We are a start-up that takes down damaged brick walls and rebuilds them with the same bricks. Crews are short, and two of our customers want machines on site this year. We need a mobile manipulator: a self-driving base with a robot arm that drills out mortar, frees a brick, stacks it on board and lays it again.

It works alongside people, on slabs and finished floors, in brick dust. It must close up sideways to a wall without scuffing the floor, and there is no time to set down feet at each stop. Sites have compressed air, and our chargers are 48 V. Arms must also fit our test stands.

The maker is a small special-machinery shop with two fitters. No single tool may cost more than €5,000.

| Need | Target or limit |
|---|---|
| Volume | 40 a year |
| Works cost | €70,000 each |
| Brick | 240 x 115 x 52 mm, 2.6 kg, width ±4 mm |
| Hold on the brick's long sides | 380 N each, 8 mm release a side |
| Load at the tool plate, tool included | 20 kg |
| Wall served | floor to 2.5 m high, 1.0 m from the machine's centreline |
| Holes in mortar | 115 mm deep |
| Bricks on board | 600 N |
| Doorway | 900 mm clear |
| Mass without bricks | 300 kg at most |
| Travel | 1.5 m/s; ramps of 1 in 10 |
| Work between charges | 4 h |
| Air supply | 6.5 bar |
| Tool plate | ISO 9409-1-80-6-M8 |
| Test stand | six M10 on a 210 mm circle |
| Stop functions | PL d, ISO 13849-1 |

The designer's answer:

**What one wall asks of the machine**

Two cases size everything. Working, the arm holds 20 kg out to the side at any height up to 2.5 m. Travelling, it carries 600 N of bricks through doors and up ramps. The tool weighs about 7 kg and a brick 2.6 kg, so half the rated load is left for pulling bricks free.

**Closing up sideways**

Tracks spread the load, but they scrub when they turn and cannot sidestep. Roller wheels can sidestep, but mortar crumbs get into the rollers. I choose four driven wheels that each steer ±160°, with solid 275 mm tyres.

With bricks aboard the machine weighs about 330 kg. A 1 in 10 ramp plus 3% rolling drag takes 420 N, or 14 N m a wheel; each hub motor gives 27 N m. Turning a tyre on the spot takes about 0.8 x 810 N x 105/4 mm = 17 N m. A 14 N m gearmotor through a 54:18 gear pair gives 42 N m.

One leg carries each wheel, on its inner side. With 2.3 kN on one wheel, 68 mm from the leg's middle, the 12.7 mm plate sees about 69 MPa across the axle's upper screw holes. S235 yields at 235 MPa.

**Reaching the floor and the top course**

The arm's two long links measure 862 and 729 mm. Six axes let it level a brick on an uneven floor and tilt one to break it free; four would only place it.

With the shoulder at 1,218 mm and the wall 1.0 m away, the brick's underside reaches 2.20 m. The top course needs 2.45 m. A fixed shoulder near 1.5 m would cover both ends, but the arm and its load would then ride 280 mm higher at every stop. That raises the whole machine's centre of mass by 84/283 x 280 = 83 mm. A lift of two 300 mm strokes travels low and reaches 2.80 m when raised.

**Upright without feet**

The wheels stand 284 mm to each side. With 20 kg and the lift up, I estimate the centre of mass at 238 mm at full sideways reach, which is too close. Safety planes therefore hold the tool plate within 1,200 mm of the middle. The centre of mass then lies at 176 mm, which leaves 0.108 m x 283 kg x 9.81 = 300 N m in hand.

The base is held to 0.3 m/s until the arm is over the deck and a two-channel sensor reports both lift stages down. The 22 kg battery lies low between the wheels.

**A lift that carries a moment**

Three nested aluminium extrusions run on acetal pads. Linear rails would be stiffer, but they need long machined seats and clean tracks. The pads run behind oiled felt wipers.

Raised, the lower stage's pads are 172 mm apart. A stop at the shoulder's 802 N m peak puts 802/0.172 = 4.7 kN on two pads of 36 x 18 mm, or 3.6 MPa. An 8 mm rim ties the corners of each mouth, where I estimate 100 MPa, still to be tested. Shims are picked for each pad, because extrusions vary; they leave 0.15 mm of play a side.

Each stage has a 16 x 5 ball screw. A 150 W motor at 4,800 rpm gives 0.30 N m; x 10 x 2π / 5 mm x 0.8 = 3,000 N. The weight takes about 1,000 N. Guide friction takes 2 x 620/0.172 x 0.2 = 1,400 N.

**Six joints from one plan**

All joints share one layout in three sizes: strain wave gear, frameless motor, crossed roller bearing, brake and two encoders around a hollow middle. Two fitters then learn one job.

- Shoulder: stretched level, 20 kg at 1.75 m gives 343 N m and the links add about 280. That is over the 586 N m rating and under the 802 N m peak, so it is allowed briefly. At 1.2 m it stays below 515 N m.
- Elbow: with the tool plumb, 20 kg at 0.89 m gives 174 N m and the forearm and wrists add about 90, against 3.4 x 100 x 0.8 = 272 N m.
- Wrist 1: at the worst tilt, 20 kg centred 100 mm beyond the tool plate, 0.30 m from the axis, gives 59 N m and the wrist's own weight about 4, against 0.8 x 100 x 0.8 = 64 N m.

A sprung pin catches a star wheel on each motor shaft. Caught rigidly, the arm's momentum would go through the gear, so the star slips between bronze washers at 8, 5 or 1.2 N m. At the shoulder that still holds 8 x 120 = 960 N m.

The links are aluminium tubes with turned ends, bonded and cross-pinned. At 802 N m the 139.7 x 4.8 mm upper tube sees about 13 MPa across its pin holes and some three times that at their edges; 6061-T6 endures about 95 MPa.

**Freeing and holding a brick**

One 40 mm air piston drives both jaws through 30° slots, so they centre the brick. At 6 bar it pushes 754 N. Half of that over tan 30° is 650 N a jaw, and I allow for friction to bring it down to 380 N. The jaws span 108 to 136 mm. The piston opens them with 18 mm of stroke, which on the widest brick leaves 18 x tan 30° - 2 = 8.4 mm a side; 14 mm would leave only 6.1 mm. That takes a gripper body 92 mm tall, and the gripper ends 7 mm above the brick.

An air drill suits the site's supply: 3.3 N m at 1,000 rpm is 346 W from a 0.85 kg motor. It lies along the jaws' travel, and its bit stands 230 mm out of the chuck.

**Wires inside, air outside**

Power and bus pairs pass from joint to joint through the hollow middles. The drill's 10 mm hose cannot pass the wrists' 9.5 mm bore, so the hoses and the camera cable run outside in a strapped bundle. In the lift, cables rise through fixed conduits and coil beside the screws.

A stop ramps the drives down before the contactor opens. The base's 24 V logic stays powered, and the gripper stays shut.

**Forty a year without dear tools**

Forty machines need only 80 large joint housings a year. A die-casting tool breaks the €5,000 limit, and milling the curved hollows from solid wastes most of the block. They are sand-cast in A356, with cored walls of about 4.5 to 6 mm and machined seats.

The chassis is laser-cut S235 on box rails, welded. The body covers are 1.9 mm aluminium with at most one fold each, and the joint caps are printed. The column's three sections need extrusion dies, though each uses only 21 or 22 m a year.

Motors, gear sets, bearings, wheel and lift drives, battery and sensors are bought.

**Building and servicing**

The chassis is welded and coated, then takes battery, wheel modules, lift, control gear and covers. Each joint drive is built and run in on the bench, then enters its housing as a closed unit. The arm grows outward from its foot, and the tool comes last.

Four body covers draw off outward after four screws each. The battery slides out at the side.

**Check against the brief**

- Volume: the processes above suit it, but two fitters face 240 joint drives a year, and their hours are still to be worked out. So is delivery this year, from the suppliers' lead times. Cost, and the extrusion dies and casting patterns against the €5,000 limit: not costed, so quotes must come first; sand castings, folded sheet and one joint plan serve the price.
- Brick and hold: width range met, 108 to 136 mm. Release met, at 10.4 mm a side on a nominal brick and 8.4 mm on the widest. The 380 N is to be tested, since it rests on friction.
- 20 kg: not shown, even within 1.2 m with the tool plumb, since a level forearm leaves the elbow only about 3% in hand. Wrist 1 has 1 N m at its worst tilt. Both rest on estimated weights, so the parts must be weighed; if they are heavier, these joints need stronger motors and gear sets. With the tool tilted outward the elbow passes its rating, so that pose, like full stretch, is for short moments only.
- Wall: met by geometry, floor to 2.80 m under the brick. Stability there is to be tested on an even floor, and missed on one that lets a wheel lift, since nothing senses it.
- Holes: met, 230 mm of bit.
- Bricks on board: strength met, since 600 N across the middle of the deck's 540 mm span gives about 44 MPa, and 5052-H32 yields at about 190. Room is to be tested, because the hoses and the camera cable cross part of the deck.
- Doorway: met for the rigid parts with the arm folded along the deck and the air hose uncoupled: 814 mm, or 869 mm with wheels mid-turn. The slack bundle is to be tried.
- Mass: the budget is 235 kg, but the pieces add up to nearer 270 kg because the steel base is heavy. Under 300 kg, to be weighed.
- Travel: met, 2.5 m/s with the arm stowed; the ramp takes 14 of 27 N m.
- Working alongside people: missed, since nothing stops the machine for a person in its way. Safety-rated laser scanners covering all sides must stop wheels and arm in time. Their places, clear of the steering wheels, and their fields are to be worked out, as are their safety inputs, because the relay's three pairs are taken. They add to the cost.
- Four hours: to be tested. The 2.16 kWh battery allows 540 W on average.
- 48 V charging, tool plate and test stand: met, by a 48 V 30 A socket, six M8 on 80 mm round a 50 mm pilot, and six M10 holes on 210 mm.
- Air: to be tested with the drill running, since the 6.5 bar supply leaves only 0.5 bar for losses on the way to a tool that needs 6. If the hose loses more, it needs a wider bore.
- PL d: missed for the drill, whose air hangs on one unmonitored valve. That reaches PL c at most, so it needs a second valve and feedback from both. The other stop functions are still to be calculated to ISO 13849-1.
- Dust: to be tested.

Weak spots, of which the first three stay open:

- There is no suspension, so a wheel can lift on a bad floor. With the arm out, the machine could rock onto it, so the arm must stay over the deck while the base creeps to a spot where all four wheels bear; how to sense that is to be worked out.
- A wheel that steers at a standstill rubs its own patch of floor, so the controller steers the wheels only while the base rolls. That takes some free floor before each sideways move, and marks on finished floors are still to be tested.
- Stability rests on safety functions, whose PL d must be proved before release.
- Pad play can tilt each raised stage by up to 0.3/172, or 3.5 mm at 1 m for both, which the tool camera must correct.
- Changing a joint's board means taking the drive out of its housing.

The model below still lacks the scanners, a way to sense that all four wheels bear and the drill's second air valve. I hold its release for all three.

design.py (build123d, millimetres) builds the pieces and their assembly, and ends with product, the parts list, where each made piece names the folder of its shop programs. Part 1 of 6:

FILE: design.py
"""Brickwork mobile manipulator: four-wheel-steered base, three-section lift, six-axis arm, gripper with drill."""

import functools
import math
from collections import defaultdict
from contextlib import contextmanager
from dataclasses import dataclass, replace

from build123d import *


# ---------------------------------------------------------------- pose and arm links
BASE_TURN, UPPER_RISE, FORE_RISE, TOOL_TURN = -16, 37, -82, -158
SHOULDER_HEIGHT, SHOULDER_OFFSET = 236.3, 260
UPPER_ARM, FOREARM, WRIST_STEP, FLANGE_REACH = 862, 728.7, 159.3, 154.3
ELBOW_LEG = 96.3
RUNNING_GAP, SLIDE_RING_T = 1, 0.8
GEAR_EFFICIENCY, GEAR_SCREWS, INNER_SCREWS = 0.8, 16, 16
SEAT_PLAY, GLUE_PLAY, TUBE_PLAY, CLOSE_PLAY, PILOT_PLAY, PRESS, LIGHT_PRESS = 0.06, 0.08, 0.4, 0.03, 0.01, 0.02, 0.01
# DIN 471 and 472 circlips by their shaft or bore: thickness, groove's diameter and width, ring's width
CIRCLIPS = {17: (1, 16.2, 1.1, 2.3), 40: (1.75, 42.5, 1.85, -3.9)}


@dataclass(frozen=True)
class Rear:
    """Shaft ends, brake, encoders and board of a joint; heights count from the end shield"""
    name: str
    bearing: tuple      # number, bore, outside, width, inner ring's outside
    steady: tuple       # the same, of the bearing at the cable tube's rear end
    shaft_bore: float
    tube: tuple         # cable tube: ground outside, bore, outside of its stock
    seal: tuple         # lip seal: outside, width
    board: float
    posts: tuple        # standoffs: circle, thread, across flats, length of the upper ones
    clutch: tuple       # seat on the shaft, depth of the shaft's flats, thickness of the friction washers, height
    spring: tuple       # DIN 2093 disc spring: outside, bore, thickness, free height
    support: float      # outside of the DIN 988 ring under the spring
    nut: float          # outside of the nut that sets the spring
    star: tuple         # tip diameter, thickness
    pin: tuple          # brake pin: diameter, distance from the axis
    solenoid: tuple     # diameter, height, thread of its nose
    disc: float
    magnet: float
    head: float         # read heads' distance from the axis
    sockets: float      # distance of the board's sockets from the axis
    phases: tuple       # diameter of the motor's three wires; outside and bore of their bush
    pad: tuple          # thermal pad under the bridge: length, width, distance from the axis

    star_z = property(lambda r: r.clutch[3] + r.clutch[2])
    nut_z = property(lambda r: r.star_z + r.star[1] + r.clutch[2])
    disc_seat = property(lambda r: r.clutch[0] - 1)
    disc_z = property(lambda r: r.disc_top - DISC_T - DISC_HUB)
    disc_top = property(lambda r: r.plate_z - HEAD_T - READ_GAP)
    plate_z = property(lambda r: BOARD_Z + BOARD_T + r.posts[3])
    plate_top = property(lambda r: r.plate_z + PLATE_T)
    tube_end = property(lambda r: r.plate_top + HEAD_T + READ_GAP + MAGNET_T)


BIG_REAR = Rear("Large", (6805, 25, 37, 7, 28.8), (6703, 17, 23, 4, 19), 18, (17, 14.26, 17.462), (25, 3), 96, (78, 4, 7, 20), (22, 0.8, 1.52, 11.2),
                (45, 22.4, 1.25, 2.85), 30, 40, (64, 1.9), (5, 28), (19, 25, 10), 44, 32, 12, 40, (2.6, 8, 6.2), (20, 28, 25))
SMALL_REAR = Rear("Small", (6803, 17, 26, 5, 19.9), (6701, 12, 18, 4, 14), 12.8, (12, 9.5, 12.7), (18, 3), 68, (56, 3, 5, 18), (16, 0.6, 0.91, 10.8),
                  (31.5, 16.3, 0.8, 1.85), 22, 28, (40, 1.52), (3, 18), (12, 15, 6), 28, 22, 8, 27, (1.6, 5, 3.8), (11, 18, 18))
SOCKET_ANGLES = {"plus": -21, "neck": -44, "tube": -62, "minus": -85, "motor": 180, "encoders": 219, "brake": 45}
LEAD_ANGLE = 139
BOARD_Z, BOARD_T, PLATE_T, HEAD_T, READ_GAP, DISC_T, MAGNET_T = 5, 1.6, 4.76, 3, 0.6, 0.8, 5
BRAKE_ANGLE, BRAKE_STROKE, BRAKE_NUT, HEAD_SCREWS, GASKET_GAP = 20, 3, 2.5, ((-9, -4), (-9, 4)), 0.8
CLUTCH_PITCH, CLUTCH_NUT_T, SUPPORT_T, DISC_HUB = 0.75, 2.5, 1, 3
SPRING_GAP, SPRING_FREE, SPRING_T = 0.7, 1, 0.4  # wave washer behind the rear bearing
FLAT_PLAY = 0.16  # off the shaft's width across the flats in the wave generator, which the round seat centres and the nut clamps
RETAINER_T, RETAINER_SUNK, SEAL_THREAD, TUBE_STOP = 1.9, 0.9, 6, 2
RETAINER_NIP = 0.2  # the front bearing stands out of its seat, so that the retainer lands on its outer ring
REGISTER = (3, 2)  # step on the roller bearing that centres the gear case: off the diameter, length
CUP_ROOM, SPLINE_GAP, HUB_PILOT = 5, 0.2, 2.5  # round the flexspline, over the circular spline, length of the flange's pilot


@dataclass(frozen=True)
class Joint:
    """One size of arm joint. Its axis is z, with the output toward -z; its neck points along +x."""
    name: str
    d: float
    drop: float         # neck's axis to the output face
    neck: float         # joint's axis to the neck's face
    throat: float       # radius of the inner corner
    crown: tuple        # control points (x, z) of the back and the top, half width and fullness there
    cap: tuple          # seat's centre x and z, tilt, height, screw circle, opening
    wall: float
    spigot: tuple       # diameter, length
    band: tuple         # width, thickness
    lip: tuple          # radial screws: count, thread, length
    roller: tuple       # crossed roller bearing: bore, outside, width, inner and outer bolt circles
    bolts: tuple        # screws of its outer ring: count, thread, length
    gear: tuple         # strain wave set: size, outside, length, ring width, bolt circle, thread, cup
    hub: tuple          # flexspline's boss: outside, bore, thickness, bolt circle, count, thread
    motor: tuple        # stator's outside, bore and length, rotor's bore
    web: float          # partition of the drive case and web of the output flange
    screws: tuple       # lengths in the circular spline, the flexspline and the bearing's inner ring, and of the two tie screws
    rear: Rear
    grams: tuple        # roller bearing, gear set, stator, rotor
    torque: tuple       # the motor's continuous torque, the gear set's average and repeated peak
    ratio: int
    squeeze: float      # of the brake's disc spring; its nut is set until the star slips at 8, 5 or 1.2 N m, below the gear set's momentary peak
    cap_turn: float = 0

    rated = property(lambda j: round(min(j.torque[0] * j.ratio * GEAR_EFFICIENCY, j.torque[1])))
    face = property(lambda j: -j.drop)
    roller_z = property(lambda j: j.face + 1)
    roller_top = property(lambda j: j.roller_z + j.roller[2])
    rim_z = property(lambda j: j.roller_z - (j.bolts[1] + 1) / 2)
    rim = property(lambda j: j.roller[3] + 2 * j.bolts[1])
    flange_bore = property(lambda j: j.roller[3] - 4 * j.bolts[1])
    cup_z = property(lambda j: j.face + 4)
    gear_top = property(lambda j: j.cup_z + j.gear[2])
    ring_z = property(lambda j: j.gear_top - j.gear[3])
    case_split = property(lambda j: j.gear_top - j.gear[3] / 2)
    shoulder = property(lambda j: j.gear_top + j.web)
    front_top = property(lambda j: j.shoulder - RETAINER_SUNK)
    front_z = property(lambda j: j.front_top - j.rear.bearing[3])
    ledge_top = property(lambda j: j.shoulder + 2 * j.bolts[1] + 2)
    stator_z = property(lambda j: j.shoulder + 2)
    can = property(lambda j: j.motor[0] + 14)
    can_top = property(lambda j: j.stator_z + j.motor[2] + 3)
    rear_z = property(lambda j: j.can_top - 2.5)
    shield_top = property(lambda j: j.can_top + j.rear.bearing[3])
    support_z = property(lambda j: j.rear.clutch[3] - j.rear.spring[3] + j.squeeze - SUPPORT_T)
    web_z = property(lambda j: j.face - j.web + 2)
    cap_seat = property(lambda j: Pos(j.cap[0], 0, j.cap[1]) * Rot(0, -j.cap[2], 0) * Rot(0, 0, j.cap_turn))
    neck_face = property(lambda j: TO_X * Pos(0, 0, j.neck))


LARGE = Joint("Large", 184, 128, 131, 20, ((-84, 60), (-46, 89), 83, 1.5),
              (-17, 54, 26, 25, 108, 92), 6, (166, 20), (16, 2), (10, 6, 16), (108, 170, 24, 122, 155), (16, 6, 75),
              (40, 135, 53, 17, 120, 6, 102), (64, 32, 11, 50, 8, 10), (115, 75, 52, 40), 12, (30, 25, 20, 45), BIG_REAR, (2400, 1700, 1900, 810), (8.2, 586, 802), 120, 0.8)
MEDIUM = Joint("Medium", 140, 121, 101, 16, ((-66, 50), (-38, 69), 64, 1.5),
               (-12, 38, 26, 23, 88, 74), 5, (126, 16), (14, 2), (8, 5, 12), (84, 128, 18, 94, 118), (16, 4, 60),
               (32, 110, 44, 14, 100, 5, 81), (52, 26, 8, 40, 8, 8), (85, 53, 41, 34), 10, (25, 20, 16, 40), BIG_REAR, (1000, 890, 770, 265), (3.4, 281, 433), 100, 0.4)
SMALL = Joint("Small", 100, 88, 70.3, 9, ((-50, 40), (-40, 50), 49, 1.5),
              (-10, 34, 24, 12.5, 62, 52), 4.5, (88, 13), (11.5, 1.5), (6, 4, 10), (54, 86, 12, 62, 78), (12, 3, 45),
              (20, 70, 33.5, 7.5, 62, 3, 51), (32, 16, 7, 24, 8, 5), (54, 32, 27, 22), 7, (16, 16, 12, 35), SMALL_REAR, (320, 280, 220, 48), (0.8, 64, 107), 100, 0.25)
WRIST = replace(SMALL, cap=(-SMALL.cap[1], -SMALL.cap[0], 90 - SMALL.cap[2], *SMALL.cap[3:]), cap_turn=180)  # the same cap, on the back
ELBOW_CROWN, CORE_RADIUS = ((-64, 34), (-34, 64), 64, 1), 3
CAP_RIM = 1  # upright land round a cap, in place of a feather edge

FOOT_D, FOOT_BOLTS, FOOT_RIM, FOOT_SEAT, LIGHT_Z = 245, 210, 16, 32, 76
FOOT_H = SHOULDER_HEIGHT - LARGE.drop - RUNNING_GAP
UPPER_TUBE, FORE_TUBE = (139.7, 130.1), (101.6, 95.2)  # outside, bore
SHOULDER_FLARE, FOREARM_FLARE, COLLAR, LAP = 95, 200, 6, 30  # each link is a tube between turned ends
LINK_PIN, END_GAP = (6, 10), 0.3  # two cross pins clock each end and set the link's length
UPPER_TUBE_LENGTH = UPPER_ARM - LARGE.neck - MEDIUM.neck - SHOULDER_FLARE - COLLAR - 2 * END_GAP
FORE_TUBE_LENGTH = FOREARM - ELBOW_LEG - SMALL.neck - FOREARM_FLARE - COLLAR - 2 * END_GAP
TOOL_FLANGE_H, TOOL_BOLTS, TOOL_PILOT = FLANGE_REACH - SMALL.drop - RUNNING_GAP, 80, 50  # ISO 9409-1-80-6-M8

# ---------------------------------------------------------------- base: the front is toward -y
HALF_W, TOP_W, NOSE_W = 363, 320, 176
SIDE_Y, NOSE_Y, TOP_Y = 509, 603, 394
SKIRT_Z, BELT_Z, TOP_Z = 365, 496, 621
SKIN, SKIN_R, SEAM = 1.9, 2, 0.8
CLEAT, TAB, TAB_T, TAB_R, TAB_SCREW, BACKING_T = 25.4, 30, 4.76, 6, -5, 6.35
FLOOR_T = 4.76
FLOOR_Z = SKIRT_Z + FLOOR_T
RAIL, RAIL_WALL, RAIL_X, RAIL_LENGTH, OUTRIGGER, OUTRIGGER_Y = 50.8, 2, 130, 1120, 200, 360
RIB_AT, RIB_H, RIB_T, RIB_R = (340, 506), 30, 6.35, 8
BOX_W, BOX_Y, BOX_Z, BOX_T, FRAME_T = 290, 250, 232, 1.9, 4.76
DOOR, DOOR_Z, DOOR_SCREWS, DOOR_NOTCH = (480, 100), 300, (452, 64), (180, 4)
BATTERY, BATTERY_RAIL, BATTERY_SCREWS, BATTERY_PLAY = (500, 420, 76), 25.4, (400, 396), 0.5
SLIDE_BAR, SLIDE_LENGTH, SLIDE_SEAT, SLIDE_LEAD_IN, SLIDE_SCREWS = (34.925, 31.75), 550, 24, (25, 4), (-245, 0, 245)  # the battery's rails
SLIDE_Y = BATTERY[1] / 2 + BATTERY_PLAY - SLIDE_SEAT + SLIDE_BAR[1] / 2
BUFFER, BUFFER_X, BUFFER_SCREWS = 100, -(BATTERY[0] + SLIDE_BAR[1]) / 2, (-35, 35)  # the battery's stop
BATTERY_Z = BOX_Z + BOX_T + BATTERY_RAIL
DECK, DECK_Y, DECK_T, DECK_GAP = (590, 490), 135, 4.76, 10
DECK_POSTS = [(x, y) for x in (-270, 270) for y in (-80, 310)]
FRONT_POSTS = [(-270, -310), (270, -310)]
TRIM, TRIM_T, TRIM_SCREWS = (250, 215), 7.94, (220, 185)
LIDAR_Y, LIDAR_Z, LIDAR_SCREWS = -552, 586, [(x, y) for x in (-62, 62) for y in (130, 165)]
CAMERA, CAMERA_Z, CAMERA_Y = (90, 25, 25), 452, -570
MARKER, MARKER_Y, MARKER_Z, MARKER_SCREWS = (100, 42, 3), 308, 450, (88, 30)
LID_INSET, LID_SCREWS = 5, [(way * x, y) for x, y in ((168, 20), (285, 225), (60, 225)) for way in (-1, 1)]  # on the nose's slope
LID_WINDOW = (128, 340, 160)  # middle, width, height
STOP_AT, STRIP_AT, STRIP = (64, 54), (112, -16), (165, 10)  # from a corner cover's outer end and its crease
MAST_D, MAST_AT, MAST_OUT, MAST_Z, MAST_TOP = 25.4, 58, 40, 432, 752
TAIL_PORTS = {"isolator": (70, -60), "charger": (10, -60), "bundle": (140, -60), "reset": (-40, 110), "key": (-100, 110)}
VENT_X, VENT, VENT_ROWS = -85, (110, 5), range(-100, -20, 13)
# Control gear: width, length, height, places
GEAR = {"Arm controller": (168, 420, 150, [(0, 175)]), "Computer": (150, 190, 60, [(-255, 70)]), "Router": (80, 80, 28, [(-205, -115)]),
        "Wheel drive": (70, 100, 40, [(205, -260), (205, 260), (-205, -260), (-205, 260)]), "Lift drive": (70, 100, 40, [(205, -120)]),
        "Inertial sensor": (40, 40, 16, [(0, 470)]), "Radio stop": (50, 80, 30, [(-275, -190)]), "Precharge unit": (50, 70, 30, [(275, -215)]),
        "Logic fuses": (40, 70, 36, [(70, -103)])}
DIN_AT, DIN_LENGTH, DIN_H = (270, 80), 280, 7.5  # EN 60715 top-hat rail 35 x 7.5
DIN_GEAR = {"Charge relay": (26, 66, -110), "Fuse holder": (26, 66, -82), "Contactor": (45, 86, -45), "Terminal block": (50, 48, 4), "Converter": (40, 110, 51), "Safety relay": (23, 100, 84),
            "Control fuse": (18, 66, 106)}
BATTERY_LEAD, ARM_LEAD = (262, -130), (0, -78)  # holes in the floor

# ---------------------------------------------------------------- wheel module: +x points outward
TRACK, WHEELBASE, TYRE_D, TYRE_W, RIM_D = 568, 910, 275, 105, 206
AXLE_Z = TYRE_D / 2
DISC_Z, WHEEL_DISC_T, WHEEL_BOLTS, AXLE_BOLTS = 42, 6.35, 64, 56
LEG_T, LEG_R, LEG_W, LEG_IN, LEG_Z, LEG_BOLTS, LEG_COVER = 12.7, 22, 104, 62, 288, 50, 30
LEG_COVER_SCREWS = [(-36, 95), (36, 95)]
STEER_BEARING = (6008, 40, 68, 15, 49)
PIVOT_Z, PIVOT_TOP, PIVOT_FLANGE, PIVOT_BOLTS = 325, 395, 130, 110
MODULE, GEAR_TEETH, PINION_TEETH, GEAR_W, GEAR_BORE, BACKLASH = 1.5, 54, 18, 15, 36, 0.1
GEAR_HUB = 18
GEAR_Z, GEAR_TOP = PIVOT_TOP + GEAR_HUB, PIVOT_TOP + GEAR_HUB + GEAR_W
STEER_CENTRES = MODULE * (GEAR_TEETH + PINION_TEETH) / 2
STEER_POST, STEER_PLATE_T, STEER_MOTOR_BOLTS, STEER_HEAD = 75, 4.76, 40, 17
STEER_BUSH, STEER_PILOT = (30, 34, 10), 24
STEER_PLATE_Z = FLOOR_Z + STEER_POST
PINION_BORE, PINION_KEY = 12, (4, 7.8)  # DIN 6885 keyway: width, floor from the axis
SPINDLE_TOP, SPINDLE_THREAD, SPINDLE_FLAT = 459, (35, 1.5), (14.3, 8)  # the flat: from the axis, length
STEER_RING, STEER_FEELER = 46, 0.1
KEY, KEY_SEAT, KEY_WAY, KEY_Z = (10, 8, 28), 5, 3.3, PIVOT_TOP + 14.5  # DIN 6885 key, its depths in shaft and hub

# ---------------------------------------------------------------- lift
COLUMN_Y, LIFT_PLATE, STAGE_STROKE, SCREW_LEAD = -265, 12.7, 300, 5
LIFT_Z = FLOOR_Z + 2 * LIFT_PLATE
STAGE_Z = LIFT_Z + LIFT_PLATE
# Sections: width, corner cut outside and inside, screw ports' square, their thread, bottom, top, wall
OUTER, MIDDLE, INNER = (163, 4, 16, 147, 8, LIFT_Z, 913, 5.5), (146, 12, 19, 125, 6, STAGE_Z, 922, 5.5), (129, 15, 28, 103, 8, STAGE_Z, 963, 4.5)
COLUMN_LINES, GUIDE_RIM, GUIDE_GAP, GUIDE_SCREW = 40, 8, 1, 5
# Each stage runs on eight pads at its foot and eight in the mouth of the section round it, all beside the stiff corners.
# A stop at the shoulder's peak torque with the lift up puts 4.7 kN on two pads: 4 MPa on them, 100 MPa in the mouth.
PAD, PAD_Z, PAD_INSET, PAD_STUDS = (36, 18), 19, 1.5, (8, 16, 4.5)  # length and width; studs: diameter, pitch, length
PAD_HOOK = (3.5, 14, 11, 4)  # height, widths at its foot and its top, length
SHIM_T, PAD_PLAY = 0.76, 0.15  # each pad's shim is picked from 0.3 to 1.21 for the gap that the two extrusions really have
PAD_T = (OUTER[0] - MIDDLE[0]) / 2 - OUTER[7] - SHIM_T - PAD_PLAY
WIPER, WIPER_Z = (4, 2.5, 16), 5.75  # the groove's depth from the runner, its width, its cutter; its middle
LIFT_SENSOR, SENSOR_GAP = (12, 1, 46), 1.7  # thread, pitch, length; it is on within 2 of the lowest place
LIFT_SENSOR_AT = (INNER[3] / 2, INNER[3] / 2)
TOP_PLATE, LIFT_BASE, LIFT_BOLTS = 19, (200, 210), (120, 188)
FOOT_Z, FOOT_TERMINAL = INNER[6] + TOP_PLATE, (-5, -32)
SCREW_X, NUT_Z, NUT_THREAD, PUSH_SEAT = (-28, 31), 228, (26, 1.5), 12
LIFT_MOTOR, LIFT_MOTOR_BOLTS, LIFT_PILOT, MOTOR_FACE = (42, 160), 32, 22, 172
CUP_D, CUP_BORE, CUP_SEAT, CUP_FLOOR, CUP_BOLTS, SLEEVE_BORE = 48, 43, 43.5, 10, 34, 50
THRUST_BEARING, THRUST_Z = (203, 17, 40, 12, 25), MOTOR_FACE + 10
LIFT_LEAD, STAGE_LEAD, CONDUIT, CONDUIT_SEAT, CONDUIT_TOPS = (4, 39), (4, -39), (15.875, 12.5), 10, (715, 815)
AIR_T, AIR_R, AIR_Y, AIR_SCREWS, REGULATOR_AT, VALVE_AT = 3.42, 3.5, 124, [(-15, 104), (15, 104)], (108, -28), (122, 103)
AIR_THREAD, DRILL_HOSE = (13.157, 1.337), 10  # G1/4

# ---------------------------------------------------------------- tool: z from the flange, the jaws travel along x
SENSOR_H, ADAPTER_H, ADAPTER_FLATS = 48, 18, 94
GRIPPER, GRIPPER_Z = (104, 56, 92), -SENSOR_H - ADAPTER_H
GRIPPER_END = GRIPPER_Z - GRIPPER[2]
GRIPPER_SCREWS, ADAPTER_SCREWS, KEEPER_SCREWS, KEEPER_T = (60, 36), (34, 72), (86, 40), 4.76
PISTON_D, ROD_D, CYLINDER_DEPTH, PISTON_BOSS, WEDGE_ANGLE = 40, 12, 43, 3, 30
PISTON_STROKE, OVERTRAVEL, CROSSHEAD, PIN_X = 18, 6, 12.7, 20  # the jaws span 108 to 136, for bricks of 115 +-4 and 8 of release a side
JAW_GAP = OVERTRAVEL * math.tan(math.radians(WEDGE_ANGLE))  # empty jaws meet in the middle, while the fingers are still 2 clear of the body
ROD_SCREW_SUNK = 5.2  # so that the crosshead clears the keeper
PISTON_TOP, PIN_Z = GRIPPER_Z - 6 - PISTON_BOSS - PISTON_STROKE, GRIPPER_END + 14
JAW_W, JAW_H, FINGER_SCREWS = 24, 40, (-130, -145)
FINGER = (32, 60, -122, -164, -222)  # tab and blade widths; top, shoulder and tip
AIR_PORTS = ((-8, GRIPPER_Z - 8), (8, GRIPPER_Z - CYLINDER_DEPTH + 2))  # both lie beyond the travel of the piston's ring
SIDE_THREADS, END_THREAD = ((-6, -145), (-18, -145)), (21, -120)  # free threads for a switch's bracket
SHROUD = (124, 76)
PLUG, PLUG_FLANGE, PLUG_SCREWS = (10, 12, 28), (21, 12, 4), 15  # the camera's plug: USB Type-C with two M2 locking screws
DRILL_Y, DRILL_Z, DRILL_D, CLAMP, CLAMP_SCREWS, BIT, FLUTE_LEAD = 66, -106, 40, (52, 70), (38, 54), 230, 35
CLAMP_T = DRILL_Y - SHROUD[1] / 2
BRICK, BRICK_Z = (115, 240, 52), -222

TO_X, TO_Y, FLIP = Rot(0, 90, 0), Rot(-90, 0, 0), Rot(180, 0, 0)  # each turns z to that way
HALF_TURN = Rot(0, 0, 180)
LOW = (Align.CENTER, Align.CENTER, Align.MIN)
PITCH = {2: 0.4, 3: 0.5, 4: 0.7, 5: 0.8, 6: 1, 8: 1.25, 10: 1.5}
CLEARANCE = {2: 2.4, 3: 3.4, 4: 4.5, 5: 5.5, 6: 6.6, 8: 9, 10: 11}
CAP_HEAD = {2: (3.8, 1.5), 3: (5.5, 2.5), 4: (7, 3), 5: (8.5, 4), 6: (10, 5), 8: (13, 6), 10: (16, 8)}  # diameter, key
BUTTON_HEAD = {3: (5.7, 2), 4: (7.6, 2.5), 5: (9.5, 3), 6: (10.5, 4), 8: (14, 5), 10: (17.5, 6)}

ALU, SHEET_ALU, CAST_ALU, PROFILE_ALU = "aluminium 6061-T6", "aluminium 5052-H32", "aluminium A356", "aluminium 6063-T6"  # the foundry tempers its castings to T6
STEEL, SHAFT_STEEL, ACETAL = "mild steel S235", "steel C45", "acetal (POM)"
TOUGH_STEEL = "alloy steel 42CrMo4"  # bought quenched and tempered, 30 HRC
BLACK, GREY, SILVER, PALE = "#1c1c1f paint", "#77767a paint", "aluminium", "#b4b4b2 paint"
BLUE, BLACK_PLASTIC, RUBBER = "#a6c3e6 plastic", "black plastic", "black rubber"

# ================================================================ features
PIECES, MAKERS, FEATURES = {}, {}, {}


def piece(name, **entry):
    """Lists a piece of the product with the function that builds it."""
    def listed(make):
        PIECES[name], MAKERS[name] = entry, functools.cache(make)
        return MAKERS[name]
    return listed


def made(name, material, finish, **more):
    return piece(name, folder=name.lower().replace(" ", "_"), material=material, finish=finish, **more)


def bought(name, what, finish, grams, **more):
    return piece(name, bought=what, finish=finish, grams=round(grams, 1), **more)


def finished(part):
    """The builder's solid; its profile, flat, blank and holes are kept for the shop."""
    FEATURES[part.part] = {key: getattr(part, key) for key in ("profile", "flat", "bar", "blank", "holes", "studs") if hasattr(part, key)}
    return part.part


@dataclass(frozen=True)
class Drilling:
    """A hole that starts at a spot and runs along the spot's -z."""
    spot: Location
    d: float
    depth: float
    tap: float = 0
    pitch: float = 0
    tap_depth: float = 0
    sink: float = 0
    ream: bool = False
    flat: bool = False
    thread_length: float = 0


def plain(spots, d, depth, **more):
    return [Drilling(spot, d, depth, **more) for spot in spots]


def clear(spots, m, through, sink=False, bore=0):
    """Clearance holes for M screws, countersunk or with a counterbore of that depth."""
    holes = plain(spots, CLEARANCE[m], through + 0.5, sink=round(2.24 * m, 2) if sink else 0)
    return holes + (plain(spots, CAP_HEAD[m][0] + 1, bore, flat=True) if bore else [])


def head_room(spots, m, depth=0):
    """Close pockets for the heads of cap screws."""
    return plain(spots, CAP_HEAD[m][0] + 0.5, (depth or m) + 0.5, flat=True)


def tapped(spots, m, depth, through=False, pitch=None):
    pitch = pitch or PITCH[m]
    tap_depth = depth + (2.5 * pitch if through else 0)
    return plain(spots, round(m - pitch + 0.01, 1), tap_depth + 2 * pitch, tap=m, pitch=pitch, tap_depth=tap_depth, thread_length=depth)


def spots(points, z=0, way=1, on=Location()):
    """Places on a face at height z that looks up (way 1) or down (-1)."""
    return [on * Pos(x, y, z) * (Location() if way > 0 else FLIP) for x, y in points]


def polar(radius, angle):
    return radius * math.cos(math.radians(angle)), radius * math.sin(math.radians(angle))


def circle(count, d, start=0):
    return [polar(d / 2, start + 360 * k / count) for k in range(count)]


def corners(w, h, at=(0, 0)):
    return [(at[0] + x * w / 2, at[1] + y * h / 2) for x, y in ((1, 1), (-1, 1), (-1, -1), (1, -1))]


def radial(count, d, z, on=Location()):
    return [on * Rot(0, 0, 360 * (k + 0.5) / count) * Pos(d / 2, 0, z) * TO_X for k in range(count)]


def facing(point, way):
    return Location(Plane(point, z_dir=way))


def outline(points):
    """A face through points; a point followed by "arc" is the middle of an arc between its neighbours."""
    edges, last, middle = [], points[0], None
    for point in [*points[1:], points[0]]:
        if len(point) == 3:
            middle = point[:2]
        elif math.dist(last, point) > 1e-6:
            edges.append(Edge.make_three_point_arc(last, middle, point) if middle else Edge.make_line(last, point))
            last, middle = point, None
    face = Face(Wire(edges))
    return face if face.normal_at().Z > 0 else -face


def spun(profile):
    """The solid of a (diameter, z) profile about z."""
    return Solid.revolve(Plane.XZ * outline([(p[0] / 2, *p[1:]) for p in profile]), 360, Axis.Z)


def broken(profile, edge):
    """A (diameter, z) profile with a lead-in chamfer on each square outer corner."""
    ring = [Vector(p[0] / 2, p[1]) for p in profile]
    sense = sum(a.cross(b).Z for a, b in zip(ring, ring[1:] + ring[:1]))
    out = []
    for k, point in enumerate(ring):
        a, b = ring[k - 1] - point, ring[(k + 1) % len(ring)] - point
        if len(profile[k]) == 2 and point.X and abs(a.dot(b)) < 1e-9 and b.cross(a).Z * sense > 0 and min(a.length, b.length) > 2.4 * edge:
            out += [(2 * v.X, v.Y) for v in (point + a.normalized() * edge, point + b.normalized() * edge)]
        else:
            out.append(profile[k])
    return out


def steps(*rows):
    """Profile points of cylinders, each (diameter, from, to)."""
    return [point for d, a, b in rows for point in ((d, a), (d, b))]


def grooved(profile, d, floor, start, end):
    """A profile with a square groove in its cylinder of diameter d."""
    k = next(k for k, (a, b) in enumerate(zip(profile, profile[1:]), 1) if abs(a[0] - d) < 1e-6 and (a[1] - start) * (b[1] - start) < 0)
    return [*profile[:k], (profile[k][0], start), *steps((floor, start, end)), (profile[k][0], end), *profile[k:]]


def turn(part, profile, edge=0.5):
    part.profile = broken(profile, edge) if edge else profile
    revolve(Plane.XZ * outline([(p[0] / 2, *p[1:]) for p in part.profile]), Axis.Z)


def drill(part, holes):
    part.blank, part.holes, tools = part.part, holes, []
    for h in holes:
        bore = h.tap or h.d
        mouth = [(h.sink, 0.3), (h.sink, 0), (bore, (bore - h.sink) / 2)] if h.sink else [(bore, 0.3)]
        thread = [(h.tap, -h.tap_depth), (h.d, -h.tap_depth)] if h.tap else []
        tools.append(h.spot * spun([(0, 0.3), *mouth, *thread, (h.d, -h.depth), (0, -h.depth - (0 if h.flat else 0.3 * h.d))]))
    add(tools, mode=Mode.SUBTRACT)


def stud(part, d, pitch, start, end):
    """A male thread along z."""
    part.studs = [*getattr(part, "studs", []), {"male": True, "d": d, "pitch": pitch, "from": [0, 0, start], "to": [0, 0, end]}]


def k_factor(t, r):
    return 0.38 if r <= t else 0.43


def allowance(t, r, angle=90):
    return math.radians(abs(angle)) * (r + k_factor(t, r) * t)


def sheet(part, flat, t, r=0, bends=()):
    """Sheet metal from its flat; each bend (y where it starts, angle) lies along x and folds what is beyond it."""
    part.flat = (flat, t, r, bends)
    strip = lambda a, b: flat.intersect(outline(corners(4000, b - a, (0, (a + b) / 2)))).faces()
    frame, start = Location(), -2000
    for y, angle in [*bends, (2000, 0)]:
        add([frame * Solid.extrude(face, (0, 0, t)) for face in (strip(start, y) if bends else flat.faces())])
        if angle:
            start, pivot = y + allowance(t, r, angle), Vector(0, y, t + r if angle > 0 else -r)
            for zone in strip(y, start):
                x0, x1 = min(v.X for v in zone.vertices()), max(v.X for v in zone.vertices())
                edge = Face(Wire.make_polygon([(x0, y, 0), (x1, y, 0), (x1, y, t), (x0, y, t)]))
                add(frame * Solid.revolve(edge, abs(angle), Axis(pivot, (math.copysign(1, angle), 0, 0))))
            frame = frame * Pos(pivot) * Rot(angle, 0, 0) * Pos(-pivot) * Pos(0, y - start, 0)


def pierce(points, d):
    """Round holes in the sketch that is being drawn."""
    add([Pos(*point) * Face(Wire.make_circle(d / 2)) for point in points], mode=Mode.SUBTRACT)


def ring(outside, bore, height, edge=0):
    with BuildPart() as part:
        turn(part, steps((outside, 0, height), (bore, height, 0)), edge)
    return finished(part)


def round_unit(profile, holes=(), thread=None, edge=0):
    with BuildPart() as part:
        turn(part, profile, edge)
        if holes:
            drill(part, holes)
        if thread:
            stud(part, *thread)
    return finished(part)


def tube(outside, bore, length, holes=()):
    with BuildPart() as part:
        Cylinder(outside / 2, length, align=LOW)
        if bore:
            Cylinder(bore / 2, length, align=LOW, mode=Mode.SUBTRACT)
        part.bar = ({"type": "tube", "d": outside, "wall": round((outside - bore) / 2, 1)} if bore else {"type": "round", "d": outside}, length)
        if holes:
            drill(part, holes)
    return finished(part)


def washer(outside, bore, t, holes=(), hole_d=0):
    with BuildPart() as part:
        with BuildSketch(mode=Mode.PRIVATE) as flat:
            Circle(outside / 2)
            Circle(bore / 2, mode=Mode.SUBTRACT)
            if holes:
                pierce(holes, hole_d)
        sheet(part, flat.sketch, t)
    return finished(part)


# ================================================================ standard parts
SCREWS = {"Cap screw": "ISO4762", "Button screw": "ISO7380", "Countersunk screw": "ISO10642", "Set screw": "ISO4026"}


@functools.cache
def make_screw(kind, m, length):
    shank = [(0, -length), (0.77 * m, -length), (m, -length + min(0.12 * m, 0.6))]
    if kind == "Cap screw":
        (d, key), top = CAP_HEAD[m], m
        head = [(m, 0), (d, 0), (d, 0.9 * m), (0.9 * d, m)]
    elif kind == "Button screw":
        (d, key), top = BUTTON_HEAD[m], 0.55 * m
        head = [(m, 0), (d, 0), (d, 0.08 * m), (0.9 * d, 0.22 * m), (0.46 * d, top)]
    elif kind == "Countersunk screw":
        key, top, head = BUTTON_HEAD[m][1], 0, [(m, -0.62 * m), (2.24 * m, 0)]
    else:
        key, top, head = m / 2, 0, [(m, 0)]
    with BuildPart() as part:
        turn(part, [*shank, *head, (0, top)], 0)
        with BuildSketch(Plane.XY.offset(top)):
            RegularPolygon(key / 2, 6, major_radius=False)
        extrude(amount=-(0.55 if kind == "Cap screw" else 0.35) * m, mode=Mode.SUBTRACT)
    return finished(part)


def tapping_screw(d, length, head, height):
    with BuildPart() as part:
        turn(part, [(0, -length), (d / 4, -length), (d, 0.7 * d - length), (d, 0), (head, 0), (head, 0.6 * height), (0.7 * head, height), (0, height)], 0)
        with BuildSketch(Plane.XY.offset(height)):
            Rectangle(head / 2, head / 9)
            Rectangle(head / 9, head / 2)
        extrude(amount=-0.6 * height, mode=Mode.SUBTRACT)
    return finished(part)


@piece("Tapping screw", bought="TAPPING 4.2x13")
def make_tapping_screw():
    return tapping_screw(4.2, 13, 8, 3)


@piece("Small tapping screw", bought="TAPPING 2.9x9.5")
def make_small_tapping_screw():
    return tapping_screw(2.9, 9.5, 5.6, 2.4)


@piece("Dowel", bought="ISO2338 8x16")
def make_dowel():
    return ring(8, 0, 16, 0.5)


def standoff(m, flats, height, nose, depth):
    """Hexagon spacer, male below and female above."""
    with BuildPart() as part:
        with BuildSketch():
            RegularPolygon(flats / 2, 6, major_radius=False)
        extrude(amount=height)
        add(spun(steps((m, -nose, 0), (0, 0, -nose))))
        drill(part, plain([Pos(0, 0, height)], m - PITCH[m], depth + 0.1, tap=m, pitch=PITCH[m], tap_depth=depth, thread_length=depth, flat=True))
        stud(part, m, PITCH[m], 0, -nose)
    return finished(part)


def thin_nut(m, pitch, flats, height):
    with BuildPart() as part:
        with BuildSketch():
            RegularPolygon(flats / 2, 6, major_radius=False)
        extrude(amount=height)
        drill(part, tapped([Pos(0, 0, height)], m, height, through=True, pitch=pitch))
    return finished(part)


def grommet(hole, bore, t):
    """Its groove takes a sheet that lies below z = 0"""
    return round_unit(steps((hole + 3, -t - 1.5, -t), (hole, -t, 0), (hole + 5, 0, 1.5), (bore, 1.5, -t - 1.5)), edge=0.4)


@bought("Cover grommet", "rubber grommet 10 for a 16 hole", RUBBER, 1, material="rubber EPDM")
def make_cover_grommet():
    return grommet(16, 10, SKIN)


@bought("Mast grommet", "rubber grommet 4 for a 7 hole", RUBBER, 0.3, material="rubber EPDM")
def make_mast_grommet():
    return grommet(7, 4.4, SKIN)


@bought("Floor grommet", "rubber grommet 32 for a 38 hole", RUBBER, 4, material="rubber EPDM")
def make_floor_grommet():
    return grommet(38, 32, FLOOR_T)


@bought("Blanking plug", "rubber blanking plug for a 14 hole", RUBBER, 1.4, material="rubber EPDM")
def make_blanking_plug():
    return grommet(14, 0, BOX_T)


@bought("Mast plug", "rubber tube plug 25 with cable hole", RUBBER, 4, material="rubber EPDM")
def make_mast_plug():
    return round_unit(steps((MAST_D, -2, 0), (21.8, 0, 8), (5, 8, -2)), edge=0.6)


@bought("Spacer sleeve", "steel spacer sleeve 8x5.3x10", "zinc steel", 2.2)
def make_spacer_sleeve():
    return ring(8, 5.3, 10, 0.3)


def ball_track(bearing, play):
    _, _, _, width, split = bearing
    return [(split + play, 0), (split + play, width / 2 - 1), (split + play + 1.6, width / 2), (split + play, width / 2 + 1), (split + play, width)]


def inner_ring(bearing):
    return round_unit([*ball_track(bearing, 0), *steps((bearing[1], bearing[3], 0))], edge=0.3)


def outer_ring(bearing):
    return round_unit([*steps((bearing[2], 0, bearing[3])), *ball_track(bearing, 0.1)[::-1]], edge=0.3)


def circlip(size):
    """It lies in its groove, open toward +y."""
    t, groove, _, width = CIRCLIPS[size]
    with BuildPart() as part:
        turn(part, steps((groove + 2 * width, 0, t), (groove, t, 0)), 0)
        Box(size / 8, size, t, align=(Align.CENTER, Align.MIN, Align.MIN), mode=Mode.SUBTRACT)
    return finished(part)


# ================================================================ arm joints
def knee(j, crown, drop, neck, wall=0):
    """The flowing body of a housing: a barrel along -z and a neck along +x, blended by six control sections that fan round the inner corner."""
    radius, end = j.d / 2 - wall, j.d / 2 + j.throat
    back, top, half, fullness = crown
    inset = lambda point: tuple(v - math.copysign(0.85 * wall, v) for v in point)
    bend = lambda a, b: (radius + a * (end - radius), -radius - b * (end - radius))
    # Inner point, middle, outer point, half width, fullness, pull
    rows = [(bend(0, 1), (0, -end), (-radius, -end), radius, 1, 1), (bend(0, 0.65), (0, -end / 2), (-radius, -end / 4), radius, 1, 2),
            (bend(0.1, 0.35), (0, 0), inset(back), half - wall, fullness, 3), (bend(0.35, 0.1), (0, 0), inset(top), half - wall, fullness, 3),
            (bend(0.65, 0), (end / 2, 0), (end / 4, radius), radius, 1, 2), (bend(1, 0), (end, 0), (end, radius), radius, 1, 1)]
    faces = [Face.make_bezier_surface([[(r[k][0], 0, r[k][1]), (r[k][0], side * r[3], r[k][1]), (r[1][0], side * r[3], r[1][1])] for r in rows],
                                      [[r[5], r[5] * (r[4] if k else 1) / math.sqrt(2), r[5]] for r in rows]) for k in (0, 2) for side in (1, -1)]
    for frame, length in ((FLIP, drop), (TO_X, neck)):
        arcs = lambda z: [Edge.make_circle(radius, Plane(frame * Pos(0, 0, z)), a, a + 90) for a in range(0, 360, 90)]
        faces += [*(Face.extrude(arc, frame.z_axis.direction * (length - end)) for arc in arcs(end)), Face(Wire(arcs(length)))]
    return Solid(Shell(faces))


def below(solid, *frames):
    """What lies on the -z side of each frame."""
    for frame in frames:
        solid = solid.cut(frame * Pos(-400, -400) * Solid.make_box(800, 800, 400))
    return solid


def cored(solid, *frames):
    """A core that ends at each frame with a rounded edge."""
    core = below(solid, *frames).solid()
    return core.fillet(CORE_RADIUS, core.faces().filter_by(GeomType.PLANE).edges())


@functools.cache
def housing_skin(j):
    return knee(j, j.crown, j.drop, j.neck)


def lip_bore(j):
    return j.spigot[0] - 6


def ledge_bore(j):
    return j.roller[4] - 2 * j.bolts[1] - 1


@functools.cache
def housing_room(j):
    """The cored hollow: under the cap's ledge, through the neck and down to the ledge of the drive case."""
    chamber = cored(knee(j, j.crown, j.drop, j.neck, j.wall), j.cap_seat * Pos(0, 0, -j.wall), Pos(0, 0, j.ledge_top) * FLIP, j.neck_face * Pos(0, 0, -j.spigot[1] - 4))
    neck = TO_X * HALF_TURN * spun(steps((lip_bore(j), 0.56 * j.neck, j.neck + 1), (0, j.neck + 1, 0.56 * j.neck)))
    neck = neck.cut(HALF_TURN * spun(steps((j.d - 2, j.face, j.ledge_top + 1), (0, j.ledge_top + 1, j.face)))).solid()
    return chamber.fuse(neck.fillet(2.5, neck.edges().filter_by(GeomType.BSPLINE))).clean()


def lip_cuts(j, face):
    """Socket for a spigot and seat for the band, behind a lip's face."""
    d, length = j.spigot
    return [face * spun([(0, 1), (d + 1, 1), (d + 1, 0), (d, -0.5), (d, -length), (0, -length)]),
            face * spun(steps((j.d + 8, -j.band[0], 1), (j.d - 2 * j.band[1], 1, -j.band[0])))]


def lip_spots(j, face):
    return radial(j.lip[0], j.d - 2 * j.band[1], -j.band[0] / 2, face)


def lip_holes(j, face):
    return clear([spot * Pos(0, 0, -0.3) for spot in lip_spots(j, face)], j.lip[1], (j.d - j.spigot[0]) / 2 - j.band[1], sink=True)


def spigot_holes(j, face):
    """Tapped holes of the spigot that enters the lip at face."""
    return tapped(radial(j.lip[0], j.spigot[0], -j.band[0] / 2, face), j.lip[1], (j.spigot[0] - spigot_bore(j)) / 2, through=True)


def spigot_bore(j):
    return j.spigot[0] - 4 * j.lip[1] + 2


def cap_screws(j):
    return circle(3, j.cap[4])


def housing(j):
    seat = j.roller[1] + SEAT_PLAY
    with BuildPart() as part:
        add(below(housing_skin(j), j.cap_seat))
        add(housing_room(j), mode=Mode.SUBTRACT)
        add(spun([(0, j.face - 1), (seat + 1, j.face - 1), (seat + 1, j.face), *steps((seat, j.face + 0.5, j.shoulder), (ledge_bore(j), j.shoulder, j.ledge_top + 1)),
                  (0, j.ledge_top + 1)]), mode=Mode.SUBTRACT)
        add(lip_cuts(j, j.neck_face), mode=Mode.SUBTRACT)
        with Locations(j.cap_seat):
            Cylinder(j.cap[5] / 2, 2 * j.wall + 1, mode=Mode.SUBTRACT)
        drill(part, lip_holes(j, j.neck_face) + tapped(spots(cap_screws(j), on=j.cap_seat), 3, j.wall, through=True)
              + tapped(spots(circle(j.bolts[0], j.roller[4]), j.shoulder, -1), j.bolts[1], j.ledge_top - j.shoulder, through=True))
    return finished(part)


def cap(j):
    """The crown of the housing's body, on a low rim above the cap's seat."""
    height, opening = j.cap[3], j.cap[5]
    with BuildPart() as part:
        add(Pos(0, 0, CAP_RIM) * j.cap_seat.inverse() * below(housing_skin(j), j.cap_seat * Pos(0, 0, GASKET_GAP) * FLIP, j.cap_seat * Pos(0, 0, height - CAP_RIM)))
        extrude(part.faces().sort_by(Axis.Z)[0], CAP_RIM)
        add(spun([(0, 0), (opening, 0), (opening, 0.12 * height), (0.3 * opening, height - 3.5), (0, height - 3.5)]), mode=Mode.SUBTRACT)
        with Locations(*spots(cap_screws(j), height)):
            CounterBoreHole(1.7, 3.2, height - 3)
    return finished(part)


def gasket(j):
    return washer(j.cap[4] + 9, j.cap[5], 1, cap_screws(j), 3.4)


def band(j):
    """Its lip presses the slide ring against the next housing, or seals on the link's end."""
    bore, top = j.d - 2 * j.band[1], j.band[0] - 0.2
    return round_unit([*steps((j.d + 0.6, 0, top), (bore + 2, top, top + 0.7)), (bore, top + 0.7), (bore, 0)], edge=0.4)


def slide_ring(j):
    return washer(j.d - 1, j.spigot[0] + 0.6, SLIDE_RING_T)


def shield_screws(j):
    return circle(3, j.motor[0] + 7, 60)


def gear_screws(j):
    return circle(GEAR_SCREWS, j.gear[4])


def retainer_screws(r):
    return circle(3, r.bearing[2] + 9)


def tie_screws(j):
    """They hold motor, gear and roller bearing together while the drive is out of its housing."""
    return circle(2, j.roller[4], 180 / j.bolts[0])


def case_bolts(j):
    return circle(j.bolts[0], j.roller[4]) + tie_screws(j)


def gear_case(j):
    """Carries the circular spline, and its lip centres it on the roller bearing"""
    foot, ledge = j.roller_top, j.roller_top + 1.5
    with BuildPart() as part:
        turn(part, steps((j.roller[1], foot - REGISTER[1], j.case_split), (j.gear[1] + PILOT_PLAY, j.case_split, j.ring_z), (j.gear[6] + CUP_ROOM, j.ring_z, ledge),
                         ((j.roller[0] + j.roller[1]) / 2 + 2, ledge, foot), (j.roller[1] - REGISTER[0] + PILOT_PLAY, foot, foot - REGISTER[1])))
        drill(part, clear(spots(case_bolts(j), j.case_split), j.bolts[1], j.case_split - foot) + tapped(spots(gear_screws(j), j.ring_z), j.gear[5], j.ring_z - ledge, through=True))
    return finished(part)


def drive_case(j):
    """Carries the front bearing, in a transition fit, and the stator. The circular spline centres it, and its pockets go over the spline's screw heads"""
    seat, mouth, floor, stator = j.rear.bearing[2], j.front_top - RETAINER_NIP, j.gear_top + SPLINE_GAP, j.motor[0] + GLUE_PLAY
    with BuildPart() as part:
        turn(part, steps((j.roller[1], j.case_split, j.shoulder), (j.can, j.shoulder, j.can_top), (stator, j.can_top, j.stator_z), (j.motor[0] - 6, j.stator_z, mouth),
                         (seat, mouth, j.front_z), (seat - 4, j.front_z, floor), (j.gear[1] + PILOT_PLAY, floor, j.case_split)))
        drill(part, clear(spots(case_bolts(j), j.case_split, -1), j.bolts[1], j.shoulder - j.case_split)
              + head_room(spots(tie_screws(j), j.shoulder), j.bolts[1]) + head_room(spots(gear_screws(j), floor, -1), j.gear[5])
              + tapped(spots(retainer_screws(j.rear), floor, -1), 3, mouth - floor, through=True)
              + tapped(spots(shield_screws(j), j.can_top), 3, 8))
    return finished(part)


def bearing_retainer(r):
    """Clamps the front bearing's outer ring, warm or cold"""
    with BuildPart() as part:
        with BuildSketch(mode=Mode.PRIVATE) as flat:
            Circle(r.bearing[2] / 2 + 10)
            pierce([(0, 0)], r.bearing[2] - 4)
        sheet(part, flat.sketch, RETAINER_T)
        drill(part, clear(spots(retainer_screws(r), RETAINER_T), 3, RETAINER_T, sink=True))
    return finished(part)


def motor_lead(j):
    """Where the stator's leads pass the end shield."""
    return polar((j.motor[0] - j.rear.phases[1]) / 2 - 1, LEAD_ANGLE)


def post_places(r):
    return circle(3, r.posts[0])


def end_shield(j):
    """Carries the board's standoffs and the rear bearing, which slides against a wave washer"""
    _, _, seat, width, _ = j.rear.bearing
    floor = j.rear_z + width + SPRING_GAP
    with BuildPart() as part:
        turn(part, steps((j.motor[0] + 0.04, j.rear_z, j.can_top), (j.can, j.can_top, j.shield_top),
                         (seat - 4, j.shield_top, floor), (seat + 0.02, floor, j.rear_z)))
        drill(part, clear(spots(shield_screws(j), j.shield_top), 3, width) + plain(spots([motor_lead(j)], j.shield_top), j.rear.phases[1] + 0.1, width + 3)
              + tapped(spots(post_places(j.rear), j.shield_top), j.rear.posts[1], width + 2.5, through=True))
    return finished(part)


def wave_washer(r):
    outside = r.bearing[2] / 2 - 0.3
    wave = [(x, (SPRING_FREE - SPRING_T) / 2 * (4 * (x / outside) ** 3 - 3 * x / outside)) for x in (k * (outside + 0.1) / 4 for k in range(-4, 5))]
    with BuildPart() as part:
        with BuildSketch(Plane.XZ):
            with BuildLine():
                upper, lower = Spline(*[(x, z + SPRING_T / 2) for x, z in wave]), Spline(*[(x, z - SPRING_T / 2) for x, z in wave])
                for end in (0, 1):
                    Line(upper @ end, lower @ end)
            make_face()
        extrude(amount=outside + 1, both=True)
        add(spun(steps((2 * outside, -2, 2), (2 * outside - 4, 2, -2))), mode=Mode.INTERSECT)
    return finished(part)


def flat_at(r, seat):
    return seat / 2 - r.clutch[1]


def flatted_bore(r, seat, play):
    radius, flat = seat / 2 + play, flat_at(r, seat) + play + CLOSE_PLAY / 2
    half = math.sqrt(radius ** 2 - flat ** 2)
    return outline([(flat, -half), (flat, half), (0, radius, "arc"), (-flat, half), (-flat, -half), (0, -radius, "arc")])


def shaft_seats(j):
    """The motor shaft's two flatted ends, for the wave generator and for the brake: diameter, the flats' distance from the axis, shoulder, end."""
    r = j.rear
    nose, tail = r.bearing[1] - 1, r.clutch[0]
    return [(nose, flat_at(r, nose) - FLAT_PLAY / 2, j.front_z + 0.3, j.ring_z - SEAL_THREAD + 0.5), (tail, flat_at(r, tail), j.shield_top + j.support_z, j.shield_top + r.disc_top)]

def motor_shaft(j):
    """Hollow; one nut clamps the wave generator on its front end, another sets the brake on its rear end"""
    r, rotor = j.rear, j.motor[3]
    journal, collar, disc = r.bearing[1] + LIGHT_PRESS, r.bearing[4] - 0.4, j.shield_top + r.disc_z
    (nose, _, front, tip), (tail, _, rear, end) = shaft_seats(j)
    with BuildPart() as part:
        turn(part, steps((nose - CLOSE_PLAY, tip, front), (journal, front, j.front_top), (collar, j.front_top, j.stator_z), (rotor + 3, j.stator_z, j.stator_z + 4),
                         (rotor - GLUE_PLAY, j.stator_z + 4, j.rear_z - 2), (collar, j.rear_z - 2, j.rear_z), (journal, j.rear_z, rear),
                         (tail - CLOSE_PLAY, rear, disc), (r.disc_seat - CLOSE_PLAY, disc, end), (r.shaft_bore, end, tip)), 0.3)
        for seat, flat, *ends in shaft_seats(j):
            with Locations((0, 0, min(ends))), PolarLocations(flat, 2):
                Box(3, seat, max(ends) - min(ends), align=(Align.MIN, Align.CENTER, Align.MIN), mode=Mode.SUBTRACT)
        stud(part, nose, 1, tip, j.ring_z + 2)
        stud(part, tail, CLUTCH_PITCH, disc, j.shield_top + r.nut_z - 0.7)
    return finished(part)


def seal_nut(r):
    """Clamps the wave generator and the front bearing's inner ring, and carries the lip seal that runs on the cable tube"""
    thread, height = r.bearing[1] - 1, SEAL_THREAD + r.seal[1] + 0.5
    with BuildPart() as part:
        turn(part, steps((r.seal[0] + 12, 0, height), (r.seal[0], height, SEAL_THREAD), (thread - 1, SEAL_THREAD, 0)))
        drill(part, tapped([FLIP], thread, SEAL_THREAD, through=True, pitch=1) + plain(spots(circle(2, r.seal[0] + 6), height), 2.5, 3))  # for a pin spanner
    return finished(part)


def shaft_seal(r):
    """Keeps the gear's grease out of the hollow shaft"""
    (outside, width), tube = r.seal, r.tube[0]
    return round_unit([*steps((outside + 0.4, 0, width)), (tube + 1, width), *steps((tube - 0.8, width - 0.5, width - 1.5)), (tube + 1, 0)])


def inner_screws(j):
    return circle(INNER_SCREWS, j.roller[3], 180 / INNER_SCREWS)


def hub_screws(j):
    """Two of the inner ring's screws hold the hub alone; their heads clock the flange."""
    return inner_screws(j)[4::INNER_SCREWS // 2]


def flange_screws(j):
    return [point for point in inner_screws(j) if point not in hub_screws(j)]


def output_hub(j):
    """Centres the flexspline and the cable tube in the roller bearing's inner ring, and leaves the outer ring's screws free"""
    pilot = j.rim_z - HUB_PILOT
    with BuildPart() as part:
        turn(part, steps((j.hub[0] + 6, j.web_z, pilot), (j.flange_bore - CLOSE_PLAY, pilot, j.rim_z), (j.rim, j.rim_z, j.roller_z), (j.roller[0] - PILOT_PLAY, j.roller_z, j.cup_z - 1),
                         (j.hub[0], j.cup_z - 1, j.cup_z), (j.hub[1] - PILOT_PLAY, j.cup_z, j.cup_z + 3),
                         (j.rear.tube[0] + CLOSE_PLAY, j.cup_z + 3, j.web_z + TUBE_STOP), (math.ceil(j.rear.tube[1]), j.web_z + TUBE_STOP, j.web_z)), 0.4)
        drill(part, clear(spots(inner_screws(j), j.rim_z, -1), j.bolts[1], j.roller_z - j.rim_z) + clear(spots(circle(j.hub[4], j.hub[3]), j.web_z, -1), j.hub[5], j.cup_z - j.web_z))
    return finished(part)


def output_flange(j):
    """The spigot for the next link. Its screws clamp the hub's rim on the inner ring, where friction holds 1.7 times the gear's peak torque or more"""
    top, m = j.face - RUNNING_GAP, j.bolts[1]
    end, web = top - j.spigot[1], j.rim_z - j.web_z
    with BuildPart() as part:
        turn(part, steps((j.spigot[0] - SEAT_PLAY, end, j.face - 0.2), (j.rim + 1, j.face - 0.2, j.rim_z), (j.flange_bore, j.rim_z, j.web_z), (spigot_bore(j), j.web_z, end)), 0.4)
        drill(part, spigot_holes(j, Pos(0, 0, top)) + clear(spots(flange_screws(j), j.web_z, -1), m, web) + head_room(spots(hub_screws(j), j.web_z, -1), m, web))
    return finished(part)


def cable_tube(j):
    """Ground for its seal and its bearing; it brings the output's angle to the rear encoder and shields the wires"""
    return ring(j.rear.tube[0] + LIGHT_PRESS, j.rear.tube[1], j.shield_top + j.rear.tube_end - j.web_z - TUBE_STOP, 0.3)


def raceway(j, play):
    split, width = (j.roller[0] + j.roller[1]) / 2 + play, j.roller[2]
    return [(split, 0), (split, width / 2 - 1), (split + 2, width / 2), (split, width / 2 + 1), (split, width)]


def roller_inner(j):
    return round_unit([*raceway(j, 0), *steps((j.roller[0], j.roller[2], 0))], tapped(spots(inner_screws(j), 0, -1), j.bolts[1], j.roller[2], through=True))


def roller_outer(j):
    step = j.roller[2] - REGISTER[1] - 0.5
    return round_unit([*steps((j.roller[1], 0, step), (j.roller[1] - REGISTER[0], step, j.roller[2])), *raceway(j, 0.1)[::-1]],
                      clear(spots(circle(j.bolts[0], j.roller[4]), 0, -1), j.bolts[1], j.roller[2]) + tapped(spots(tie_screws(j), j.roller[2]), j.bolts[1], j.roller[2], through=True) +
                      plain(spots(circle(j.bolts[0], j.roller[4]), 0, -1), CAP_HEAD[j.bolts[1]][0] + 0.4, j.bolts[1] + 0.5, flat=True))


def circular_spline(j):
    _, outside, _, width, _, m, cup = j.gear
    return round_unit(steps((outside, 0, width), (cup + 0.2, width, 0)), clear(spots(gear_screws(j), 0, -1), m, width))


def flexspline(j):
    length, cup, (boss, bore, thick, bolts, count, m) = j.gear[2] - 1, j.gear[6], j.hub
    return round_unit(steps((cup, 0, length), (cup - 1.6, length, 1), (boss, 1, thick), (bore, thick, 0)), tapped(spots(circle(count, bolts), 0, -1), m, thick, through=True))


def wave_generator(j):
    """Its hub reaches the front bearing."""
    cup, width, bore, hub = j.gear[6] - 1.8, j.gear[3] - 1, j.rear.bearing[1] - 1, j.front_z - j.ring_z
    with BuildPart() as part:
        turn(part, steps((cup, 0, width), (0.75 * cup, width, 0.6 * width), (bore + 8, 0.6 * width, width), (j.rear.bearing[4] - 0.4, width, hub), (0, hub, 0)), 0)
        extrude(flatted_bore(j.rear, bore, 0), hub, mode=Mode.SUBTRACT)
    return finished(part)


def stator(j):
    outside, bore, length, _ = j.motor
    return round_unit(steps((outside, 0, length - 6), (outside - 4, length - 6, length), (bore + 3, length, length - 6), (bore, length - 6, 0)))


def rotor(j):
    return ring(j.motor[1] - 1, j.motor[3], j.motor[2] - 10)


def brake_star(r):
    """The sprung pin drops between its arms; the shaft then slips in it, between two friction washers, until the joint stands"""
    tip, t = r.star
    with BuildPart() as part:
        with BuildSketch(mode=Mode.PRIVATE) as flat:
            Circle(r.spring[0] / 2)
            for angle in (30, 90, 150):
                RectangleRounded(tip, tip / 8, 1, rotation=BRAKE_ANGLE + angle)
            pierce([(0, 0)], r.clutch[0] + 0.2)
        sheet(part, flat.sketch, t)
    return finished(part)


def friction_washer(r):
    """Keyed on the shaft's two flats"""
    with BuildPart() as part:
        with BuildSketch(mode=Mode.PRIVATE) as flat:
            Circle(r.spring[0] / 2)
            add(flatted_bore(r, r.clutch[0], 0.1), mode=Mode.SUBTRACT)
        sheet(part, flat.sketch, r.clutch[2])
    return finished(part)


def disc_spring(r):
    outside, bore, t, height = r.spring
    return round_unit([(bore, 0), (outside, height - t), (outside, height), (bore, t)])


def support_ring(r):
    """Widens the shaft's shoulder under the disc spring"""
    return ring(r.support, r.clutch[0], SUPPORT_T)


def brake_nut(r):
    """Takes up whatever the washers, star and spring stray: a pin spanner turns it until the star slips at its torque, and threadlocker keeps it there"""
    thread = r.clutch[0]
    with BuildPart() as part:
        turn(part, steps((r.nut, 0, CLUTCH_NUT_T), (thread - CLUTCH_PITCH, CLUTCH_NUT_T, 0)), 0)
        drill(part, tapped([Pos(0, 0, CLUTCH_NUT_T)], thread, CLUTCH_NUT_T, through=True, pitch=CLUTCH_PITCH) + plain(spots(circle(2, r.nut - 6), CLUTCH_NUT_T), 2.5, CLUTCH_NUT_T + 0.5))
    return finished(part)


def disc_screw(r):
    """The set screw of the encoder disc's hub, on one of the shaft's flats."""
    return facing((flat_at(r, r.clutch[0]) + 3, 0, DISC_HUB / 2), (1, 0, 0))


def encoder_disc(r):
    """Its hub stands on the shaft's last shoulder, clear of the brake's nut."""
    seat, height = r.disc_seat, DISC_HUB + DISC_T
    return round_unit(steps((seat + 6, 0, DISC_HUB), (r.disc, DISC_HUB, height), (seat, height, 0)), tapped([facing((seat / 2 + 3, 0, DISC_HUB / 2), (1, 0, 0))], 2, 3, through=True))


def magnet_screw(r):
    """The set screw of the encoder ring."""
    return facing((-r.tube[0] / 2 - 5, 0, HEAD_T + READ_GAP + MAGNET_T / 2), (-1, 0, 0))


def encoder_ring(r):
    """Its hub stands on the inner ring of the tube's bearing, which sets the read gap."""
    bore, low = r.tube[0] + CLOSE_PLAY, HEAD_T + READ_GAP
    wall = (r.magnet - r.tube[0]) / 2
    return round_unit(steps((r.steady[4] - 0.2, 0, low), (r.magnet, low, low + MAGNET_T), (bore, low + MAGNET_T, 0)), tapped([magnet_screw(r) * Pos(0, 0, wall - 5)], 3, wall, through=True))


def lead_bush(r):
    """Rigid; it leads the motor's wires through the end shield and the board, and past the brake star"""
    return ring(*r.phases[1:], round(r.bearing[3] + r.nut_z + 1.5))


def thermal_pad(r):
    """Leads the bridge's heat into the end shield"""
    with BuildPart() as part:
        Box(*r.pad[:2], BOARD_Z + 0.5, align=LOW)
    return finished(part)


def cover_plate(r):
    """Keeps the wires off the brake star, and carries the solenoid, both read heads and the cable tube's bearing"""
    _, _, seat, width, _ = r.steady
    with BuildPart() as part:
        with BuildSketch(mode=Mode.PRIVATE) as flat:
            Circle(r.head + 13)
            with Locations(polar(r.pin[1], BRAKE_ANGLE)):
                Circle(r.solenoid[0] / 2 + 1)
            with PolarLocations(r.posts[0] / 4, 3):
                SlotCenterToCenter(r.posts[0] / 2, 3 * r.posts[1] + 1)
            pierce([(0, 0)], seat - 2)
            pierce([polar(r.pin[1], BRAKE_ANGLE)], r.solenoid[2] + 0.2)
        sheet(part, flat.sketch, PLATE_T)
        with Locations((0, 0, PLATE_T)):
            Cylinder((seat - PRESS) / 2, 2 * width, mode=Mode.SUBTRACT)
        drill(part, clear(spots(post_places(r), PLATE_T), r.posts[1], PLATE_T, sink=True) + clear(spots(HEAD_SCREWS, PLATE_T, on=Pos(-r.head, 0)), 2, PLATE_T))
    return finished(part)


def board_holes(r):
    """Centre, standoffs and the way for the stator's leads: x, y, diameter."""
    lead = motor_lead(SMALL if r is SMALL_REAR else MEDIUM)
    return [(0, 0, r.bearing[1] + 2), (*lead, r.phases[1] + 0.6), *[(x, y, r.posts[1] + 0.2) for x, y in post_places(r)]]


def drive_board(r):
    with BuildPart() as part:
        with BuildSketch():
            Circle(r.board / 2)
            for x, y, d in board_holes(r):
                pierce([(x, y)], d)
            if r is BIG_REAR:  # peg of the Mega-Fit socket
                pierce([Vector(r.sockets + 4.8, 8.2).rotate(Axis.Z, SOCKET_ANGLES["motor"])], 1.8)
        extrude(amount=BOARD_T)
    return finished(part)
